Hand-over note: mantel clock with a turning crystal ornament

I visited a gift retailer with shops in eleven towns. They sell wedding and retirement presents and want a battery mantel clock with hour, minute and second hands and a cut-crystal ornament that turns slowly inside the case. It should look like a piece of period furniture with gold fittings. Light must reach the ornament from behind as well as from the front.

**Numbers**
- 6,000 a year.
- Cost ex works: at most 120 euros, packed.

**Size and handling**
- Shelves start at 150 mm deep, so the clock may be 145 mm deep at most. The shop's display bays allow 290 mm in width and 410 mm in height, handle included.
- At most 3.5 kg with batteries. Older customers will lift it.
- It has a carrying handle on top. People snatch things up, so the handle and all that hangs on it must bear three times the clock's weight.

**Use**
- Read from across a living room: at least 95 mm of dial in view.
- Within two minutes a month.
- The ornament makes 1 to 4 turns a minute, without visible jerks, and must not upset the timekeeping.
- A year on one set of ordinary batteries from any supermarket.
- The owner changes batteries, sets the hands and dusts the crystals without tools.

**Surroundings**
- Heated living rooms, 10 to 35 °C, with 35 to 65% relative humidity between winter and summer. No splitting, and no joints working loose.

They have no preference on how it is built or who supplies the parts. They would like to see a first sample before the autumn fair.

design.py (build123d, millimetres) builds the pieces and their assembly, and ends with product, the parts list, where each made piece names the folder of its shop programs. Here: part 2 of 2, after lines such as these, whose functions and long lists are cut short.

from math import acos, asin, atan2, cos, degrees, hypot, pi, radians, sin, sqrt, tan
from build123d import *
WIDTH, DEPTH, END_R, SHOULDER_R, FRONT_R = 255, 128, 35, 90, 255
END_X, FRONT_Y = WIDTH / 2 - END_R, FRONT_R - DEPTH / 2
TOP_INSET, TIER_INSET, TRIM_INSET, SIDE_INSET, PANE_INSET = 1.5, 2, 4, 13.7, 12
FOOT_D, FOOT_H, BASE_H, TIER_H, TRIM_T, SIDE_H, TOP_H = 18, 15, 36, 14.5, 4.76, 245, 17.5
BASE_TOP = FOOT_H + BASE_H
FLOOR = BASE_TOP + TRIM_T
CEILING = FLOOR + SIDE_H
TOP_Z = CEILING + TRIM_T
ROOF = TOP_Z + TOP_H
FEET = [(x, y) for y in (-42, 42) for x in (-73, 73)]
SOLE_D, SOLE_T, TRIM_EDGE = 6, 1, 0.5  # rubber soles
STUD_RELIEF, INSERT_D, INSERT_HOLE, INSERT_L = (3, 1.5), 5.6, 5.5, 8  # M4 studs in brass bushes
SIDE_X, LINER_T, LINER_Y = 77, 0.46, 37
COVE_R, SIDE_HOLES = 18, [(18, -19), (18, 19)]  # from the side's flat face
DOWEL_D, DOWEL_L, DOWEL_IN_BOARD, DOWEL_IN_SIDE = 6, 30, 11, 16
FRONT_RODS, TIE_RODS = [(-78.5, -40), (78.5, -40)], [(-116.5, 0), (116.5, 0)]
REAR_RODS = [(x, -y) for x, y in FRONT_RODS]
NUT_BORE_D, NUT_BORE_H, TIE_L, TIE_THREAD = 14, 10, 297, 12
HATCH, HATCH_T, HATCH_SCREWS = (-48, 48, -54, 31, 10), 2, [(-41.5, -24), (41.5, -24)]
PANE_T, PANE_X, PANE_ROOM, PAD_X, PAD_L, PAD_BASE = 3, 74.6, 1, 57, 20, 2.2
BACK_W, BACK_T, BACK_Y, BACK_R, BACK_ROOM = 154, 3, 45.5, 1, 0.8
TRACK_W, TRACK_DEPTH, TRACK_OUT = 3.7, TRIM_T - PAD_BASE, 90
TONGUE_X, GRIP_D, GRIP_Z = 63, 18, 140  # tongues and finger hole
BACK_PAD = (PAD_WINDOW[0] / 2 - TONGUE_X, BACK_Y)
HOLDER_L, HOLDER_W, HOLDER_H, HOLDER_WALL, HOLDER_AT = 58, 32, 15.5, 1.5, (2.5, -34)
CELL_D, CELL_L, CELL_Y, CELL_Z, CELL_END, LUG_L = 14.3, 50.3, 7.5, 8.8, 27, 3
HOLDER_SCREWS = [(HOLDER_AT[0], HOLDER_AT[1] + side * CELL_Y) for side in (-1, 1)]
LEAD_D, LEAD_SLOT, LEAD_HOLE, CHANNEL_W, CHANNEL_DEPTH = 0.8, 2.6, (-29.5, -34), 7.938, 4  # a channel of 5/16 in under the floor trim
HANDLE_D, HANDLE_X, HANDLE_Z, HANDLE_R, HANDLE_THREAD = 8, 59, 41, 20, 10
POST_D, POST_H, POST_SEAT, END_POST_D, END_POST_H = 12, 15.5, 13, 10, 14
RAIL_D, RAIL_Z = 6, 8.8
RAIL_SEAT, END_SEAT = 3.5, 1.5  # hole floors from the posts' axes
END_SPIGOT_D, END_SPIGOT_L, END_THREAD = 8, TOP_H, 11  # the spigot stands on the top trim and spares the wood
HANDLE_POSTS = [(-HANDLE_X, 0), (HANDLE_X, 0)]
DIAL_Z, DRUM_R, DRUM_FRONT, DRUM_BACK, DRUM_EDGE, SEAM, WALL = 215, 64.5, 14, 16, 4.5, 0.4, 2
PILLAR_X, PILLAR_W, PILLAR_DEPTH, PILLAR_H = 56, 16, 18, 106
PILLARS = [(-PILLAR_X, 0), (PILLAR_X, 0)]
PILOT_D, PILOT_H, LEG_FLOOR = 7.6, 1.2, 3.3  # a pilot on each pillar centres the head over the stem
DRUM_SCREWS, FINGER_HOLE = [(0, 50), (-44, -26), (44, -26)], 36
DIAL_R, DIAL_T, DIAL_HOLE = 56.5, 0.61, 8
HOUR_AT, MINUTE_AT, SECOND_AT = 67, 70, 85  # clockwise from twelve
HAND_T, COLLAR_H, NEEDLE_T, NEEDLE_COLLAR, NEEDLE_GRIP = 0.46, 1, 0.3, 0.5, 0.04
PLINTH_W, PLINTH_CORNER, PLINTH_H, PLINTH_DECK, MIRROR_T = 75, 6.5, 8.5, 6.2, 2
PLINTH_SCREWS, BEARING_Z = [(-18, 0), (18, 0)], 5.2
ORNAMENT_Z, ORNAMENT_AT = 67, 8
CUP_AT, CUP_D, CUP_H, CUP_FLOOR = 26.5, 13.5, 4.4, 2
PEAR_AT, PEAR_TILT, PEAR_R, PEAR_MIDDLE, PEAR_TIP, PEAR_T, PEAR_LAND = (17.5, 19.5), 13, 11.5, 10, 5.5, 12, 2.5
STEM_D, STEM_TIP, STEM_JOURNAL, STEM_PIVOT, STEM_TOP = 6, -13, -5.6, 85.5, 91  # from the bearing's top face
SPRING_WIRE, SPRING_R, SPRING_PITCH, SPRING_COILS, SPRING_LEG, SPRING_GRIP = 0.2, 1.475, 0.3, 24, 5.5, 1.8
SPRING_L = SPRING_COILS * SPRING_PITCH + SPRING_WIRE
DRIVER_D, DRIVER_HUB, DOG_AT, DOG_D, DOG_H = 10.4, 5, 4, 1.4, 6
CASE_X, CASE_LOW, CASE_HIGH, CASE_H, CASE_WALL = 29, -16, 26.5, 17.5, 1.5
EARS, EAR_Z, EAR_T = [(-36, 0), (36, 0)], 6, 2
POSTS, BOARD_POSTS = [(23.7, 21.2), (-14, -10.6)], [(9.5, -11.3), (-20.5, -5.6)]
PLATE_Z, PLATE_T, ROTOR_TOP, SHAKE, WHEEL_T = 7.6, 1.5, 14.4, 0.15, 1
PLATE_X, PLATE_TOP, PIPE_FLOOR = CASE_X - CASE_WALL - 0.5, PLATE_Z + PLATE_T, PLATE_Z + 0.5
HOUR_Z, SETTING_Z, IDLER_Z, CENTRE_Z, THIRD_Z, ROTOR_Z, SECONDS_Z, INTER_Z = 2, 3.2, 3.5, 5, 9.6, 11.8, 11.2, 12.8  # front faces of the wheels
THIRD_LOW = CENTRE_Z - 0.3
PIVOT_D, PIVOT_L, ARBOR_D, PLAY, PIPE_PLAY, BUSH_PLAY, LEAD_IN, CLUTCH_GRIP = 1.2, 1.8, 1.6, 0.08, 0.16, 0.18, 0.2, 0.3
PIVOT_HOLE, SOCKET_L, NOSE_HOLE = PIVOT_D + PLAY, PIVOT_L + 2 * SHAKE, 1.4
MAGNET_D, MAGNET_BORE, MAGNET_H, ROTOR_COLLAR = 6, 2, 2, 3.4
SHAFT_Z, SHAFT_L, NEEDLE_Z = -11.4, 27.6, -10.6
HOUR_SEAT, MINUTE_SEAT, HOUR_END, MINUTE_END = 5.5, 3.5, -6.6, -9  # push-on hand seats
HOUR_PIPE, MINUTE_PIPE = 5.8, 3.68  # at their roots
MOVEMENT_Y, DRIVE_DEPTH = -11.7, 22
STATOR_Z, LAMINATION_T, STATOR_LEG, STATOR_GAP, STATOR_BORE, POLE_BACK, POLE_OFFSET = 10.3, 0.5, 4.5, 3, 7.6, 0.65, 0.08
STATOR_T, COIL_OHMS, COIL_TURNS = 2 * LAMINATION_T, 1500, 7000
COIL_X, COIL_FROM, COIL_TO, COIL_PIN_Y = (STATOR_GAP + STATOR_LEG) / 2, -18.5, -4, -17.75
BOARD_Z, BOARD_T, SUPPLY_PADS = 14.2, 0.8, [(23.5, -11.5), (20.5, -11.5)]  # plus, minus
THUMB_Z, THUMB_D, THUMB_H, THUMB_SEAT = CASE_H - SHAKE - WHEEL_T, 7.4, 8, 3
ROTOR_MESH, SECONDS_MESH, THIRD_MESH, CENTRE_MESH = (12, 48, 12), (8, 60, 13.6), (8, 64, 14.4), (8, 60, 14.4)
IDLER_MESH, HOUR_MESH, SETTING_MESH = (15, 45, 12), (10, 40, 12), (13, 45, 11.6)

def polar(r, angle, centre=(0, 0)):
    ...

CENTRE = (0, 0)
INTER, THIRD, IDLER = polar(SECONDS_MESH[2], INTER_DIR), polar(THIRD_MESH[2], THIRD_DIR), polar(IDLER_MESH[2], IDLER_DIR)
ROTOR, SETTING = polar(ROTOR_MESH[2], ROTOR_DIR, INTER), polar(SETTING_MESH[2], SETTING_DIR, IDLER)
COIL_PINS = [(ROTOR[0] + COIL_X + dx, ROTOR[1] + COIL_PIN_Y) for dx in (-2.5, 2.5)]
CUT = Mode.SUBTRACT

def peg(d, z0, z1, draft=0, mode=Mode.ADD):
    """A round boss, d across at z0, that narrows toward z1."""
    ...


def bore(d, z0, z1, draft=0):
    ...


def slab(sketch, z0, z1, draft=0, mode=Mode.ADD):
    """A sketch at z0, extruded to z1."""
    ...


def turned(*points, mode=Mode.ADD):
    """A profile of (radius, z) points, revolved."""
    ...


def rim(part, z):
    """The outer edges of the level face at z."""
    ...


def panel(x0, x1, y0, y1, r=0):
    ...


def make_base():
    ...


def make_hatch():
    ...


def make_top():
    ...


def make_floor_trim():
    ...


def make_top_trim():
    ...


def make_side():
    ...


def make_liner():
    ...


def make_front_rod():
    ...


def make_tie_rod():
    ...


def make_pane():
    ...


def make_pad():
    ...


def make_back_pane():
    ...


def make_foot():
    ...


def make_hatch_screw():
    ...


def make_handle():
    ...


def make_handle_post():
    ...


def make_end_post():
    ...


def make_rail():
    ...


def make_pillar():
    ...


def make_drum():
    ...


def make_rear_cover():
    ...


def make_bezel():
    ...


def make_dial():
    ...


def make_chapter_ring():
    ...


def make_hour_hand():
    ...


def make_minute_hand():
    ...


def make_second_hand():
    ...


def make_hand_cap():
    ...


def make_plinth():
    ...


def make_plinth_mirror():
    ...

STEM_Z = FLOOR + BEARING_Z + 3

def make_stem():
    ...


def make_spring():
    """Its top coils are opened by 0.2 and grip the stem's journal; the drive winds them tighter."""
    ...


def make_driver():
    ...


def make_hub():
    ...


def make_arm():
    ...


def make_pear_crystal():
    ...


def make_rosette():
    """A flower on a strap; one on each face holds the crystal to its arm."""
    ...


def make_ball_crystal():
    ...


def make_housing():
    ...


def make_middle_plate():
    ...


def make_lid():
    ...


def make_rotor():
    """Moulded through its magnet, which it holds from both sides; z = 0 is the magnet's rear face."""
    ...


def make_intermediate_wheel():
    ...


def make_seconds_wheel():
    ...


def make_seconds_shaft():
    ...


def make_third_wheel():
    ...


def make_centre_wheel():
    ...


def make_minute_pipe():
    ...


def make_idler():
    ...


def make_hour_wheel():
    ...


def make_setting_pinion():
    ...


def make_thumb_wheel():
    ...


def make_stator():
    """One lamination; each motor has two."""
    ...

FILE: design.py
def make_coil():
    length = COIL_TO - COIL_FROM
    with BuildPart() as p:
        with BuildSketch(Plane.XZ.offset(-COIL_TO)):
            RectangleRounded(8.8, 5.6, 2)
        extrude(amount=length)
        for y, t in ((COIL_FROM + 1.5, 1.5), (COIL_TO, 0.8)):
            with BuildSketch(Plane.XZ.offset(-y)):
                Rectangle(9.4, 6.2)
            extrude(amount=t)
        Box(STATOR_LEG + 0.1, 50, STATOR_T + 0.15, mode=CUT)
        with BuildSketch(Plane.XZ.offset(-COIL_FROM)):  # funnel for the laminations
            Rectangle(STATOR_LEG + 0.8, STATOR_T + 0.8)
        extrude(amount=0.5, dir=(0, 1, 0), taper=45, mode=CUT)
        with Locations(*[(x - ROTOR[0] - COIL_X, COIL_PIN_Y) for x, _ in COIL_PINS]):
            peg(0.6, 3, 5.6)
    return p.part


BOARD_OUTLINE, BOARD_NOTCH = (-27, 27, -14.2, -2.6), (-18, -10, -6.8)
BOARD_HOLES = [(SUPPLY_PADS, 0.8), (COIL_PINS, 0.8), (BOARD_POSTS, 1.8)]


def make_board():
    with BuildPart() as p:
        slab(panel(*BOARD_OUTLINE), 0, BOARD_T)
        slab(panel(BOARD_NOTCH[0], BOARD_NOTCH[1], CASE_LOW, BOARD_NOTCH[2], 1), 0, BOARD_T, mode=CUT)
        for places, d in BOARD_HOLES:
            with Locations(*places):
                bore(d, 0, BOARD_T)
    return p.part


# Standard parts

def tube(d, hole, z0, z1):
    with BuildPart() as p:
        peg(d, z0, z1)
        if hole:
            bore(hole, z0, z1)
    return p.part


def dowel(d, length):
    with BuildPart() as p:
        peg(d, 0, length)
        chamfer(p.edges().filter_by(GeomType.CIRCLE), d / 10)
    return p.part


def nut(d, flats, h):
    with BuildPart() as p:
        with BuildSketch():
            RegularPolygon(flats / 2, 6, major_radius=False)
            Circle(d / 2, mode=CUT)
        extrude(amount=h)
    return p.part


def pan_screw(d, length, head, h):
    with BuildPart() as p:
        peg(head, 0, h)
        fillet(rim(p, h), h / 2)
        peg(d, 0, -length)
    return p.part


def wood_screw(d, length):
    with BuildPart() as p:
        turned((0, 0), (d, 0), (d / 2, -d / 2), (d / 2, -length), (0, -length))
    return p.part


def cell():
    with BuildPart() as p:
        peg(CELL_D, 0, CELL_L - 1.2)
        peg(5.1, 0, CELL_L)
    return p.part


def cell_holder():
    """Two bays head to tail, bridged at +x, with both solder lugs at -x."""
    x, y = HOLDER_L / 2, HOLDER_W / 2
    inner = x - HOLDER_WALL
    with BuildPart() as p:
        slab(panel(-x, x, -y, y, 1), 0, HOLDER_H)
        slab(panel(-inner, inner, -y, y), CELL_Z + 3, HOLDER_H, mode=CUT)
        for side in (1, -1):
            with Locations(Location((0, side * CELL_Y, CELL_Z), (0, 90 * side, 0))):
                bore(CELL_D + 0.45, -inner, inner)
                peg(5, inner, CELL_END)  # plus stud
                peg(7, -inner, CELL_END - CELL_L)  # minus spring
            with Locations((0, side * CELL_Y)):
                bore(6.2, HOLDER_WALL, CELL_Z)
                bore(6, HOLDER_WALL, 0, 45)
            slab(panel(-x - LUG_L, -x, side * CELL_Y - 1.5, side * CELL_Y + 1.5), CELL_Z - 0.2, CELL_Z + 0.2)
    return p.part


if __name__ == "__main__":
    def at(place, z=0):
        return Pos(*place, z)

    def hand_at(z, angle):
        return Pos(0, MOVEMENT_Y + z, DIAL_Z) * Rot(90, 0, 0) * Rot(0, 0, 90 - angle)

    FLIP = Rot(180, 0, 0)
    FACE = Plane((0, 0, DIAL_Z), x_dir=(1, 0, 0), z_dir=(0, -1, 0)).location
    BACK = Plane((0, 0, DIAL_Z), x_dir=(-1, 0, 0), z_dir=(0, 1, 0)).location
    CLOCK, DRIVE = BACK * Pos(0, 0, MOVEMENT_Y), Pos(0, 0, FOOT_H + DRIVE_DEPTH) * Rot(0, 180, 0)
    UNITS, ENDS = (CLOCK, DRIVE), (Rot(0, 0, 180), Rot(0, 0, 0))
    SIDES = [Pos(0, 0, FLOOR + SIDE_H / 2) * Rot(0, turn, 0) * Pos(SIDE_X, 0) for turn in (180, 0)]
    HOLDER = at(HOLDER_AT, FOOT_H + DRIVE_DEPTH) * FLIP
    ORNAMENT = Pos(0, 0, ORNAMENT_Z) * Rot(0, 0, ORNAMENT_AT)
    QUARTERS = [ORNAMENT * Rot(0, 0, 90 * k) for k in range(4)]
    PEARS = [q * Rot(90, 0, 0) * at(PEAR_AT) for q in QUARTERS]
    PANE_R = FRONT_R - PANE_INSET - PANE_T / 2
    PADS = [Pos(0, FRONT_Y) * Rot(0, 0, s * degrees(asin(PAD_X / PANE_R))) * Pos(0, -PANE_R) for s in (-1, 1)] + [at(BACK_PAD)]
    NUT_SEAT, NUT_TOP = FOOT_H + NUT_BORE_H, FLOOR + PILLAR_H + LEG_FLOOR
    DOG_TURN = degrees(asin((SPRING_R + (SPRING_WIRE + DOG_D) / 2) / DOG_AT))

    side, liner, foot, pad, pillar = make_side(), make_liner(), make_foot(), make_pad(), make_pillar()
    front_rod, tie_rod, handle_post, end_post, rail = make_front_rod(), make_tie_rod(), make_handle_post(), make_end_post(), make_rail()
    arm, pear, ball, rosette = make_arm(), make_pear_crystal(), make_ball_crystal(), make_rosette()
    housing, plate, lid, board, stator, coil = make_housing(), make_middle_plate(), make_lid(), make_board(), make_stator(), make_coil()
    rotor, intermediate, seconds, shaft = make_rotor(), make_intermediate_wheel(), make_seconds_wheel(), make_seconds_shaft()
    knob, wave_washer = make_hatch_screw(), tube(9, 4.3, 0, 0.5)
    insert, washer, m4_nut, short_screw = tube(INSERT_D, 4, -INSERT_L, 0), tube(9, 4.3, 0, 0.8), nut(4, 7, 3.2), pan_screw(2.9, 9.5, 5.5, 2.4)

    assembly = Compound(children=[
        Pos(0, 0, FOOT_H) * make_base(),  # Base
        *[at(p, FOOT_H) * FLIP * insert for p in FEET + HATCH_SCREWS],  # Insert
        *[at(p, FOOT_H) * FLIP * foot for p in FEET],  # Foot
        *[at(p, SOLE_T) * tube(SOLE_D, 0, -SOLE_T, 0) for p in FEET],  # Sole
        Pos(0, 0, FOOT_H) * make_hatch(),  # Hatch
        *[at(p, FOOT_H - HATCH_T) * FLIP * knob for p in HATCH_SCREWS],  # Hatch screw
        HOLDER * cell_holder(),  # Cell holder
        *[at(p, FOOT_H + DRIVE_DEPTH - HOLDER_WALL) * FLIP * wood_screw(3, 12) for p in HOLDER_SCREWS],  # Holder screw
        *[HOLDER * e * Pos(CELL_END - CELL_L, CELL_Y, CELL_Z) * Rot(0, 90, 0) * cell() for e in ENDS],  # Cell
        Pos(0, 0, BASE_TOP) * make_floor_trim(),  # Floor trim
        *[s * Pos(0, 0, -SIDE_H / 2) * side for s in SIDES],  # Side
        *[s * Rot(0, -90, 0) * liner for s in SIDES],  # Liner
        *[s * at(p, z - DOWEL_L / 2) * dowel(DOWEL_D, DOWEL_L) for s in SIDES for z in (-SIDE_H / 2, SIDE_H / 2) for p in SIDE_HOLES],  # Dowel
        *[at(p, FLOOR) * front_rod for p in FRONT_RODS],  # Front rod
        *[at(p, FLOOR) * front_rod for p in REAR_RODS],  # Rear rod
        *[at(p, FOOT_H + 2) * tie_rod for p in TIE_RODS],  # Tie rod
        *[at(p, NUT_SEAT - 1) * tube(10, 5.3, 0, 1) for p in TIE_RODS],  # Tie washer
        *[at(p, NUT_SEAT - 1.5) * tube(10, 5.3, 0, 0.5) for p in TIE_RODS],  # Tie wave washer
        *[at(p, NUT_SEAT - 6.2) * nut(5, 8, 4.7) for p in TIE_RODS],  # Tie nut
        Pos(0, 0, BASE_TOP + PAD_BASE) * make_pane(),  # Pane
        *[level * p * turn * pad for level, turn in ((Pos(0, 0, BASE_TOP), Rot()), (Pos(0, 0, TOP_Z), FLIP)) for p in PADS],  # Pane pad

        Pos(0, 0, CEILING) * make_top_trim(),  # Top trim
        Pos(0, 0, TOP_Z) * make_top(),  # Top
        Pos(0, 0, ROOF) * make_handle(),  # Handle
        *[e * Pos(HANDLE_X, 0, ROOF) * handle_post for e in ENDS],  # Handle post
        *[e * at(TIE_RODS[1], ROOF) * Rot(0, 0, 180) * end_post for e in ENDS],  # End post
        *[e * Pos(HANDLE_X + RAIL_SEAT + 0.2, 0, ROOF + RAIL_Z) * Rot(0, 90, 0) * rail for e in ENDS],  # Rail
        *[at(p, TOP_Z - 0.8) * washer for p in HANDLE_POSTS],  # Washer
        *[at(p, TOP_Z - 1.3) * wave_washer for p in HANDLE_POSTS],  # Wave washer
        *[at(p, TOP_Z - 1.3) * FLIP * pan_screw(4, 40, 8, 3.1) for p in HANDLE_POSTS],  # Handle screw
        Pos(0, BACK_Y + BACK_T / 2, FLOOR) * Rot(90, 0, 0) * make_back_pane(),  # Back pane
        *[at(p, FLOOR) * pillar for p in PILLARS],  # Pillar
        *[at(p, NUT_TOP + 4.2) * tube(4, 0, -150, 0) for p in PILLARS],  # Pillar rod
        *[at(p, z) * Rot(0, 0, 30) * m4_nut for z in (NUT_TOP, NUT_SEAT - 4.5) for p in PILLARS],  # Pillar nut
        *[at(p, NUT_SEAT - 0.8) * washer for p in PILLARS],  # Washer
        *[at(p, NUT_SEAT - 1.3) * wave_washer for p in PILLARS],  # Wave washer
        FACE * make_drum(),  # Drum
        BACK * make_rear_cover(),  # Rear cover
        *[BACK * at(p, 3.5) * short_screw for p in DRUM_SCREWS],  # Cover screw
        FACE * Pos(0, 0, DRUM_FRONT) * make_dial(),  # Dial
        FACE * Pos(0, 0, DRUM_FRONT + DIAL_T) * make_chapter_ring(),  # Chapter ring
        FACE * Pos(0, 0, DRUM_FRONT) * make_bezel(),  # Bezel
        hand_at(HOUR_END + 0.1 + HAND_T, HOUR_AT) * make_hour_hand(),  # Hour hand
        hand_at(MINUTE_END + 0.1 + HAND_T, MINUTE_AT) * make_minute_hand(),  # Minute hand
        hand_at(NEEDLE_Z, SECOND_AT) * make_second_hand(),  # Second hand
        hand_at(NEEDLE_Z - NEEDLE_T, SECOND_AT) * make_hand_cap(),  # Hand cap
        Pos(0, 0, FLOOR) * make_plinth(),  # Plinth
        Pos(0, 0, FLOOR + PLINTH_DECK) * make_plinth_mirror(),  # Plinth mirror
        *[at(p, FOOT_H + DRIVE_DEPTH + 3) * FLIP * pan_screw(2.9, 19, 5.5, 2.4) for p in PLINTH_SCREWS],  # Plinth screw
        Pos(0, 0, FLOOR + BEARING_Z) * tube(7, 4.6, 0, 3),  # Bearing outer ring
        Pos(0, 0, FLOOR + BEARING_Z) * tube(4.3, 3, 0, 3),  # Bearing inner ring
        Pos(0, 0, STEM_Z) * make_stem(),  # Stem
        Pos(0, 0, STEM_Z + STEM_JOURNAL + SPRING_GRIP - SPRING_L) * make_spring(),  # Coupling spring
        Pos(0, 0, FOOT_H + DRIVE_DEPTH - SHAFT_Z + WHEEL_T) * Rot(0, 0, DOG_TURN) * make_driver(),  # Driver
        ORNAMENT * make_hub(),  # Hub
        *[q * Rot(90, 0, 0) * arm for q in QUARTERS],  # Arm
        *[p * Rot(0, 0, PEAR_TILT) * pear for p in PEARS],  # Pear crystal
        *[p * face * Pos(0, 0, PEAR_LAND) * rosette for face in (Rot(), FLIP) for p in PEARS],  # Rosette
        *[q * Pos(CUP_AT, 0, CUP_FLOOR) * ball for q in QUARTERS],  # Ball crystal
        *[u * housing for u in UNITS],  # Housing
        *[u * plate for u in UNITS],  # Middle plate
        *[u * lid for u in UNITS],  # Lid
        *[u * at(p, CASE_H + CASE_WALL) * pan_screw(2.2, 6.5, 4.2, 1.8) for u in UNITS for p in POSTS],  # Lid screw
        *[u * at(p, EAR_Z + EAR_T) * short_screw for u in UNITS for p in EARS],  # Ear screw
        *[u * at(ROTOR, z) * stator for z in (STATOR_Z, STATOR_Z + LAMINATION_T) for u in UNITS],  # Stator
        *[u * at(ROTOR, STATOR_Z + STATOR_T / 2) * Pos(COIL_X, 0) * coil for u in UNITS],  # Coil
        *[u * at(ROTOR, ROTOR_Z) * rotor for u in UNITS],  # Rotor
        *[u * at(ROTOR, ROTOR_Z - MAGNET_H) * tube(MAGNET_D, MAGNET_BORE, 0, MAGNET_H) for u in UNITS],  # Rotor magnet
        *[u * at(INTER) * intermediate for u in UNITS],  # Intermediate wheel
        *[u * seconds for u in UNITS],  # Seconds wheel
        *[u * Pos(0, 0, SHAFT_Z) * shaft for u in UNITS],  # Seconds shaft
        CLOCK * Pos(0, 0, BOARD_Z) * board,  # Clock board
        DRIVE * Pos(0, 0, BOARD_Z) * board,  # Drive board
        CLOCK * at(THIRD) * make_third_wheel(),  # Third wheel
        CLOCK * Pos(0, 0, CENTRE_Z) * make_centre_wheel(),  # Centre wheel
        CLOCK * make_minute_pipe(),  # Minute pipe
        CLOCK * at(IDLER) * make_idler(),  # Idler
        CLOCK * make_hour_wheel(),  # Hour wheel
        CLOCK * at(SETTING) * make_setting_pinion(),  # Setting pinion
        CLOCK * at(SETTING, THUMB_Z) * make_thumb_wheel(),  # Thumb wheel
    ])

    def made(name, material, finish, **more):
        return {name: {"folder": name.lower().replace(" ", "_"), "material": material, "finish": finish, **more}}

    def family(names, material, finish):
        return {k: v for name in names for k, v in made(name, material, finish).items()}

    def glass(what, finish="clear"):
        return {"bought": what, "material": "glass", "finish": finish}

    def male(d, pitch, z0, z1, x=0):
        return {"male": True, "d": d, "pitch": pitch, "from": [x, 0, z0], "to": [x, 0, z1]}

    def female(*sizes):
        return {**male(*sizes), "male": False}

    def copies(name, *numbers):
        return [f"{name}-{n}" for n in numbers]

    def hinge(name, unit, place):
        axis = (unit * Pos(0, 0, 1)).position - unit.position
        return {"name": name, "type": "hinge", "on": "case", "moves": name, "at": (unit * at(place, 10)).position, "axis": axis}

    def meshes(follows, drive, ratio, *between):
        return {"follows": follows, "drive": drive, "ratio": -ratio, "between": between}

    def down(mesh):
        return mesh[0] / mesh[1]

    def put(way, *names, travel=40):
        return {"put": [n for name in names for n in ([name] if isinstance(name, str) else name)], "from": way, "travel": travel}

    def group(name, first, *steps):
        return {"group": name, "steps": [{"put": [first]}, *steps]}

    ABOVE, BELOW, FRONT, REAR, LEFT, RIGHT = (0, 0, 1), (0, 0, -1), (0, -1, 0), (0, 1, 0), (-1, 0, 0), (1, 0, 0)

    def journals(*features):
        """Fits of the train, as place, height and diameter; their core pins and cavities are lapped to size."""
        return {"features": [{"at": [x + d / 2, y, z], "size": [-0.032, 0.032] if d < 2 else [-0.04, 0.04]} for (x, y), z, d in features]}

    def motor_groups(n):
        return [group(f"stator {n}", f"Stator-{n}", put(REAR if n == 1 else BELOW, f"Stator-{n + 2}"), put(ABOVE if n == 1 else REAR, f"Coil-{n}")),
                group(f"rotor {n}", f"Rotor magnet-{n}", {"put": [f"Rotor-{n}"], "in_place": "poured"}),
                group(f"seconds {n}", f"Seconds shaft-{n}", {"put": [f"Seconds wheel-{n}"], "in_place": "poured"})]

    def motor_steps(n, back, *under_lid):
        names = (f"@stator {n}", f"@rotor {n}", f"@seconds {n}", f"Intermediate wheel-{n}", *under_lid, f"Lid-{n}", copies("Lid screw", 2 * n - 1, 2 * n))
        return [put(back, name) for name in names]

    def motor_joins(n, board_name):
        pairs = [("Stator", "Middle plate", "press"), ("Coil", "Stator", "glue"), ("Rotor", "Rotor magnet", "overmould"), ("Seconds wheel", "Seconds shaft", "overmould")]
        second_lamination = [[f"Stator-{n + 2}", f"Middle plate-{n}", "press"], [f"Coil-{n}", f"Stator-{n + 2}", "glue"]]
        return [[f"{a}-{n}", f"{b}-{n}", how] for a, b, how in pairs] + second_lamination + [[f"Coil-{n}", board_name, "solder"], [f"Cell-{n}", "Cell holder-1", "snap"]]

    def lead(pole, unit, *way):
        """A wire from the holder's plus (0) or minus (1) lug, along way, through the housing's notch to its pad on the board."""
        x, y = SUPPLY_PADS[pole]
        lug = (HOLDER * Pos(-(HOLDER_L + LUG_L) / 2, (-CELL_Y, CELL_Y)[pole], CELL_Z)).position
        inward, sunk = ((unit * Pos(v)).position - unit.position for v in (REAR, BELOW))
        notch = [((unit * Pos(x, CASE_LOW + dy, CASE_H - LEAD_D / 2)).position, inward) for dy in (0, 2)]
        through = [(lug, ABOVE if unit is CLOCK else BELOW), *way, *notch, ((unit * Pos(x, y, BOARD_Z + BOARD_T)).position, sunk)]
        return {"d": LEAD_D, "finish": ("red plastic", "black plastic")[pole], "through": [["case", *point] for point in through]}

    def up_the_pillar(shift):
        (x, y), (px, _), sunk, leg = LEAD_HOLE, PILLARS[0], BASE_TOP - CHANNEL_DEPTH / 2, MOVEMENT_Y + CASE_H - 0.8
        along = (px - x, -y, 0)
        return [((x, y + shift, FOOT_H + DRIVE_DEPTH), ABOVE), ((x - 2.5 + shift, y + 4 + shift, sunk), along), ((px + 6.5 + shift, shift - 7, sunk), along),
                ((px + 3.2, shift - 1, FLOOR), ABOVE), ((px + shift, leg, FLOOR + PILLAR_H - 15), ABOVE), ((px + shift, leg, NUT_TOP + 6), ABOVE),
                ((px + 12, leg, DIAL_Z - 35 - shift), RIGHT)]

    def round_the_holder(shift):
        x, y = HOLDER_AT[0] - (HOLDER_L + LUG_L) / 2, HOLDER_AT[1] + CELL_Y
        return [((x + shift, y + 4, FOOT_H + 5), REAR)]

    TWO, FOUR = (1, 2), (1, 2, 3, 4)
    GOLD, LACQUER, ALLOY = "brass", "#4a140e paint", "aluminium 5052-H32"  # one tone for gilding, gold anodising and metallising
    product = {
        "name": "Quartz mantel clock with rotating crystal ornament",
        "yearly": 6000,
        "pieces": {
            **family(["Base", "Top", "Side"], "mahogany", LACQUER),
            **made("Back pane", "acrylic", "clear"),
            **family(["Floor trim", "Top trim", "Liner", "Chapter ring"], ALLOY, GOLD),
            **made("Dial", ALLOY, "#e6e0c0 paint"),
            **family(["Hour hand", "Minute hand"], ALLOY, "black paint"),
            **made("Second hand", "brass C260", GOLD),
            **made("Handle", "brass C260", GOLD, threads=[female(4, 0.7, POST_SEAT, POST_SEAT + HANDLE_THREAD, x) for x, _ in HANDLE_POSTS]),
            **family(["Front rod", "Handle post", "Rail", "Stem", "Foot", "Hatch screw"], "brass C360", GOLD),
            **made("Rear rod", "brass C360", GOLD, folder="front_rod"),
            **made("Tie rod", "brass C360", GOLD, threads=[male(5, 0.8, 0, TIE_THREAD), male(5, 0.8, TIE_L, TIE_L - TIE_THREAD)]),
            **made("End post", "brass C360", GOLD, threads=[female(5, 0.8, -END_SPIGOT_L, END_THREAD - END_SPIGOT_L)]),
            **family(["Pillar", "Drum", "Rear cover", "Bezel", "Plinth", "Hub", "Arm", "Rosette", "Hand cap"], "ABS", GOLD),
            **made("Pane pad", "silicone", "clear"),  # 30 Shore A, so that the back pane slides without tipping the clock
            **family(["Housing", "Middle plate", "Hatch"], "ABS", "black plastic"),
            **made("Lid", "SAN", "clear"),
            **family(["Rotor", "Intermediate wheel", "Seconds wheel", "Third wheel", "Minute pipe", "Idler", "Hour wheel", "Setting pinion", "Thumb wheel", "Driver"],
                     "acetal (POM)", "white plastic"),
            **made("Centre wheel", "acetal (POM)", "white plastic", flexible=True),  # only its two bars bend
            **made("Seconds shaft", "stainless steel 304", "stainless steel"),
            **made("Coupling spring", "stainless spring steel 301", "stainless steel", flexible=True),
            **made("Stator", "electrical steel M400-50A", "steel"),  # fully processed strip, varnished by the mill
            **family(["Clock board", "Drive board"], "FR4", "green plastic"),
            "Pane": glass("bent glass 3 mm, ground edges"),
            "Plinth mirror": glass("mirror glass 2 mm, 70 x 70, drilled", "chrome"),
            "Pear crystal": glass("cut crystal pear drop 27 x 23 mm", "crystal"),
            "Ball crystal": glass("cut crystal flat-back ball 13 mm", "crystal"),
            "Coil": {"bought": f"clock coil 3 V {COIL_OHMS} ohm, {COIL_TURNS} turns, on a bobbin with two pins", "material": "copper", "finish": "copper", "grams": 3},
            "Rotor magnet": {"bought": "oriented ferrite ring magnet 6 x 2 x 2, 0.38 T, two poles across", "finish": "dark grey plastic", "grams": 0.2},
            "Cell holder": {"bought": "battery holder 2 x AA in series, 3 V, with spring contacts and solder lugs", "material": "PP", "finish": "black plastic", "grams": 9},
            "Dowel": {"bought": "fluted beech dowel 6 x 30", "material": "beech", "finish": "beech"},
            "Insert": {"bought": "barbed knock-in bush for wood M4 x 8", "material": "brass C360", "finish": GOLD, "threads": [female(4, 0.7, -INSERT_L, 0)]},
            **{name: {"bought": size} for name, size in {
                "Tie washer": "ISO7089 M5", "Tie wave washer": "DIN137 M5", "Wave washer": "DIN137 M4", "Tie nut": "ISO4032 M5",
                "Washer": "ISO7089 M4", "Handle screw": "ISO7045 M4x40",
                "Sole": "FOOT 6x1", "Holder screw": "WOOD 3x12", "Pillar rod": "ROD M4x150", "Pillar nut": "ISO4032 M4",
                "Cover screw": "TAPPING 2.9x9.5", "Ear screw": "TAPPING 2.9x9.5", "Plinth screw": "TAPPING 2.9x19", "Lid screw": "TAPPING 2.2x6.5",
                "Bearing outer ring": "BEARING 683", "Bearing inner ring": "BEARING 683", "Cell": "CELL AA"}.items()},
        },
        "bodies": {
            "case": ["Base-1"],
            "back pane": ["Back pane-1"],
            "rotor": ["Rotor-1", "Rotor magnet-1"],
            "intermediate": ["Intermediate wheel-1"],
            "seconds": ["Seconds wheel-1", "Seconds shaft-1", "Hand cap-1", "Second hand-1"],
            "third": ["Third wheel-1"],
            "minutes": ["Centre wheel-1", "Minute pipe-1", "Minute hand-1"],  # the pipe slips in the wheel while the hands are set
            "idler": ["Idler-1"],
            "hours": ["Hour wheel-1", "Hour hand-1"],
            "setting": ["Setting pinion-1", "Thumb wheel-1"],
            "drive rotor": ["Rotor-2", "Rotor magnet-2"],
            "drive intermediate": ["Intermediate wheel-2"],
            "drive shaft": ["Seconds wheel-2", "Seconds shaft-2", "Driver-1"],
            "ornament": ["Coupling spring-1", "Stem-1", "Bearing inner ring-1", "Hub-1", *copies("Rosette", *range(1, 9)),
                         *[c for name in ("Arm", "Pear crystal", "Ball crystal") for c in copies(name, *FOUR)]],
        },
        "joins": [
            *motor_joins(1, "Clock board-1"), *motor_joins(2, "Drive board-1"),
            *[[f"Insert-{n}", "Base-1", "press"] for n in range(1, 7)],  # held by barbs that are not drawn
            *[[f"Sole-{n}", f"Foot-{n}", "glue"] for n in FOUR],
            *[[f"{a}-{n}", b.format(n), "glue"] for n in TWO for a, b in (("Front rod", "Floor trim-1"), ("Rear rod", "Floor trim-1"), ("Rail", "Handle post-{}"))],
            *[[f"Liner-{n}", f"Side-{n}", "glue"] for n in TWO],  # elastic tape, so that the wood can move
            *[[f"Dowel-{n}", f"Side-{(n + 3) // 4}", "glue"] for n in range(1, 9)],
            *[[f"{name}-{n}", "Hub-1", "glue"] for n in FOUR for name in ("Arm", "Ball crystal")],
            *[[rosette, f"{name}-{n}", "glue"] for n in FOUR for rosette in copies("Rosette", n, n + 4) for name in ("Arm", "Pear crystal")],  # clear epoxy
            *[[f"{a}-1", f"{b}-1", "glue"] for a, b in (("Plinth mirror", "Plinth"), ("Dial", "Drum"), ("Chapter ring", "Dial"), ("Bezel", "Drum"), ("Second hand", "Hand cap"))],
            *[[f"{a}-1", f"{b}-1", "press"] for a, b in (("Hour hand", "Hour wheel"), ("Minute hand", "Minute pipe"), ("Second hand", "Seconds shaft"),
                                                       ("Hub", "Stem"), ("Bearing outer ring", "Plinth"))],
            *[[f"Pane pad-{n}", "Floor trim-1" if n < 4 else "Top trim-1", "glue"] for n in range(1, 7)],  # bedded in neutral-cure silicone
            ["Centre wheel-1", "Minute pipe-1", "clamp"],
            ["Bearing inner ring-1", "Stem-1", "glue"],  # retaining compound; the bearing runs in light oil
            ["Coupling spring-1", "Stem-1", "clamp"],  # twisted on from under the plinth, before that is fitted
            ["Driver-1", "Seconds shaft-2", "press"],
        ],
        "joints": [
            {"name": "back pane", "type": "slide", "on": "case", "moves": "back pane", "at": [0, BACK_Y, FLOOR], "axis": RIGHT, "range": [0, TONGUE_X + TRACK_OUT],
             "comes_out": True, "holds_by": ["Pane pad-3", "Back pane-1"]},
            *[hinge(name, CLOCK, place) for name, place in (("rotor", ROTOR), ("intermediate", INTER), ("seconds", CENTRE), ("third", THIRD),
                                                           ("minutes", CENTRE), ("idler", IDLER), ("hours", CENTRE), ("setting", SETTING))],
            *[hinge(name, DRIVE, place) for name, place in (("drive rotor", ROTOR), ("drive intermediate", INTER), ("drive shaft", CENTRE), ("ornament", CENTRE))],
        ],
        "stops": [{"joint": "back pane", "at": 0, "between": ["Back pane-1", "Floor trim-1"]}],
        "couples": [
            meshes("intermediate", "rotor", down(ROTOR_MESH), "Intermediate wheel-1", "Rotor-1"),
            meshes("seconds", "intermediate", down(SECONDS_MESH), "Seconds wheel-1", "Intermediate wheel-1"),
            meshes("third", "seconds", down(THIRD_MESH), "Third wheel-1", "Seconds wheel-1"),
            meshes("minutes", "third", down(CENTRE_MESH), "Centre wheel-1", "Third wheel-1"),
            meshes("idler", "minutes", down(IDLER_MESH), "Idler-1", "Minute pipe-1"),
            meshes("hours", "idler", down(HOUR_MESH), "Hour wheel-1", "Idler-1"),
            meshes("setting", "idler", 1 / down(SETTING_MESH), "Setting pinion-1", "Idler-1"),
            meshes("drive intermediate", "drive rotor", down(ROTOR_MESH), "Intermediate wheel-2", "Rotor-2"),
            meshes("drive shaft", "drive intermediate", down(SECONDS_MESH), "Seconds wheel-2", "Intermediate wheel-2"),
        ],
        "followers": [{"joint": "ornament", "between": ["Coupling spring-1", "Driver-1"], "pushed": True}],
        "cables": [lead(pole, unit, *way(pole - 0.5)) for unit, way in ((CLOCK, up_the_pillar), (DRIVE, round_the_holder)) for pole in (0, 1)],
        "order": [
            *motor_groups(1), *motor_groups(2),
            group("minutes", "Minute pipe-1", put(REAR, "Centre wheel-1")),
            group("movement", "Housing-1",
                  *[put(REAR, name) for name in ("Hour wheel-1", "Idler-1", "Setting pinion-1", "@minutes", "Middle plate-1", "Third wheel-1")],
                  *motor_steps(1, REAR, "Clock board-1", "Thumb wheel-1")),
            group("drive", "Housing-2", put(BELOW, "Middle plate-2"), *motor_steps(2, BELOW, "Drive board-1"), put(ABOVE, "Driver-1")),
            group("second hand", "Hand cap-1", put(REAR, "Second hand-1")),
            group("head", "Drum-1", put(REAR, "@movement"), put(REAR, copies("Ear screw", *TWO)),
                  *[put(FRONT, name) for name in ("Dial-1", "Chapter ring-1", "Bezel-1", "Hour hand-1", "Minute hand-1", "@second hand")]),
            *[group(f"arm {n}", f"Arm-{n}", *[put((*polar(way, ORNAMENT_AT + 90 * n), 0), name) for way, name in ((1, f"Rosette-{n + 4}"), (-1, f"Pear crystal-{n}"), (-1, f"Rosette-{n}"))])
              for n in FOUR],
            group("ornament", "Hub-1", put(ABOVE, "Stem-1"), put(ABOVE, copies("Ball crystal", *FOUR)), *[put(ABOVE, f"@arm {n}", travel=100) for n in FOUR]),

            group("plinth", "Plinth-1", put(ABOVE, "Plinth mirror-1"), put(ABOVE, "Bearing outer ring-1", "Bearing inner ring-1"), put(ABOVE, "@ornament"),
                  put(BELOW, "Coupling spring-1")),

            *[group(f"gallery {n}", f"Handle post-{n}", put(way, f"Rail-{n}"), put(way, f"End post-{n}"), put(BELOW, f"Tie rod-{n}")) for n, way in ((1, LEFT), (2, RIGHT))],
            group("top", "Top-1", put(ABOVE, "@gallery 1", travel=330), put(ABOVE, "@gallery 2", travel=330), put(ABOVE, "Handle-1"),
                  put(BELOW, copies("Washer", *TWO)), put(BELOW, copies("Wave washer", *TWO)), put(BELOW, copies("Handle screw", *TWO), travel=60)),
            *[group(f"side {n}", f"Side-{n}", put(way, f"Liner-{n}"), put(ABOVE, copies("Dowel", *upper)), put(BELOW, copies("Dowel", *lower)))
              for n, way, upper, lower in ((1, RIGHT, (1, 2), (3, 4)), (2, LEFT, (7, 8), (5, 6)))],
            {"put": ["Base-1"]},
            put(BELOW, copies("Insert", *range(1, 7))), put(BELOW, copies("Foot", *FOUR)), put(BELOW, copies("Sole", *FOUR)),
            put(ABOVE, "Floor trim-1"), put(ABOVE, "@plinth"), put(BELOW, copies("Plinth screw", *TWO), travel=70),
            put(BELOW, "@drive", travel=70), put(BELOW, copies("Ear screw", 3, 4)), put(BELOW, "Cell holder-1"), put(BELOW, copies("Holder screw", *TWO)),
            put(ABOVE, copies("Pillar", *TWO), travel=120), put(ABOVE, copies("Pillar rod", *TWO), travel=160), put(ABOVE, copies("Pillar nut", *TWO)),
            put(FRONT, "@head", travel=90), put(REAR, "Rear cover-1", travel=80), put(REAR, copies("Cover screw", 1, 2, 3), travel=80),
            put(BELOW, copies("Washer", 3, 4)), put(BELOW, copies("Wave washer", 3, 4)), put(BELOW, copies("Pillar nut", 3, 4)),
            put(ABOVE, "@side 1", travel=250), put(ABOVE, "@side 2", travel=280),
            put(ABOVE, copies("Pane pad", 1, 2, 3), travel=280), put(ABOVE, "Pane-1", copies("Front rod", *TWO), copies("Rear rod", *TWO), travel=280),
            put(ABOVE, "Top trim-1"), put(ABOVE, copies("Pane pad", 4, 5, 6)),
            put(ABOVE, "@top", travel=330), *[put(BELOW, copies(name, *TWO)) for name in ("Tie washer", "Tie wave washer", "Tie nut")],
            put(BELOW, copies("Cell", *TWO)), put(BELOW, "Hatch-1"), put(BELOW, copies("Hatch screw", *TWO)), put(RIGHT, "Back pane-1", travel=210),
        ],
        "show": [
            {"move": {"rotor": 10800, "drive rotor": 21600}, "seconds": 4, "steady": True},
            *[{"move": {"back pane": to}, "seconds": 1} for to in (100, 0)],
        ],
        "tolerances": {
            "Side": {"general": "ISO 2768-mK", "datums": [[10, 25, 0], [0, 30, 100]], "features": [{"at": [10, 25, SIDE_H], "place": 0.3}]},
            "Housing": journals((IDLER, IDLER_Z, ARBOR_D), (SETTING, SETTING_Z + 1, ARBOR_D), (THIRD, THIRD_LOW - 1, PIVOT_HOLE), (CENTRE, 1, HOUR_PIPE + BUSH_PLAY)),
            "Middle plate": journals(*[(place, PLATE_TOP - 0.5, PIVOT_HOLE) for place in (CENTRE, INTER, ROTOR)], (CENTRE, PLATE_Z - 0.5, MINUTE_SEAT + PIPE_PLAY)),
            "Lid": journals((THIRD, THIRD_Z, PIVOT_D), (INTER, INTER_Z, PIVOT_D), (ROTOR, ROTOR_TOP - 1, PIVOT_D), (CENTRE, BOARD_Z, PIVOT_HOLE)),
            "Rotor": journals((CENTRE, PLATE_TOP - 0.5 - ROTOR_Z, PIVOT_D), (CENTRE, ROTOR_TOP - 1 - ROTOR_Z, PIVOT_HOLE)),
            "Intermediate wheel": journals((CENTRE, PLATE_TOP - 0.5, PIVOT_D), (CENTRE, INTER_Z, PIVOT_HOLE)),
            "Third wheel": journals((CENTRE, THIRD_LOW - 1, PIVOT_D), (CENTRE, THIRD_Z, PIVOT_HOLE)),
            "Driver": journals((CENTRE, -3, PIVOT_D - NEEDLE_GRIP)),
            "Idler": journals((CENTRE, IDLER_Z, ARBOR_D + PLAY)),
            "Setting pinion": journals((CENTRE, SETTING_Z + 1, ARBOR_D + PLAY)),
            "Minute pipe": journals((CENTRE, PLATE_Z - 0.5, MINUTE_SEAT), (CENTRE, HOUR_Z + 0.5, MINUTE_PIPE)),
            "Hour wheel": journals((CENTRE, 1, HOUR_PIPE), (CENTRE, HOUR_Z + 0.5, MINUTE_PIPE + PIPE_PLAY)),
        },
        "spec": {"size": [255, 125, 370], "volts": 3, "rpm": 60, "loads": [{"on": "Handle-1", "newtons": 120, "way": ABOVE, "at": [0, 0, ROOF + HANDLE_Z]}]},
    }
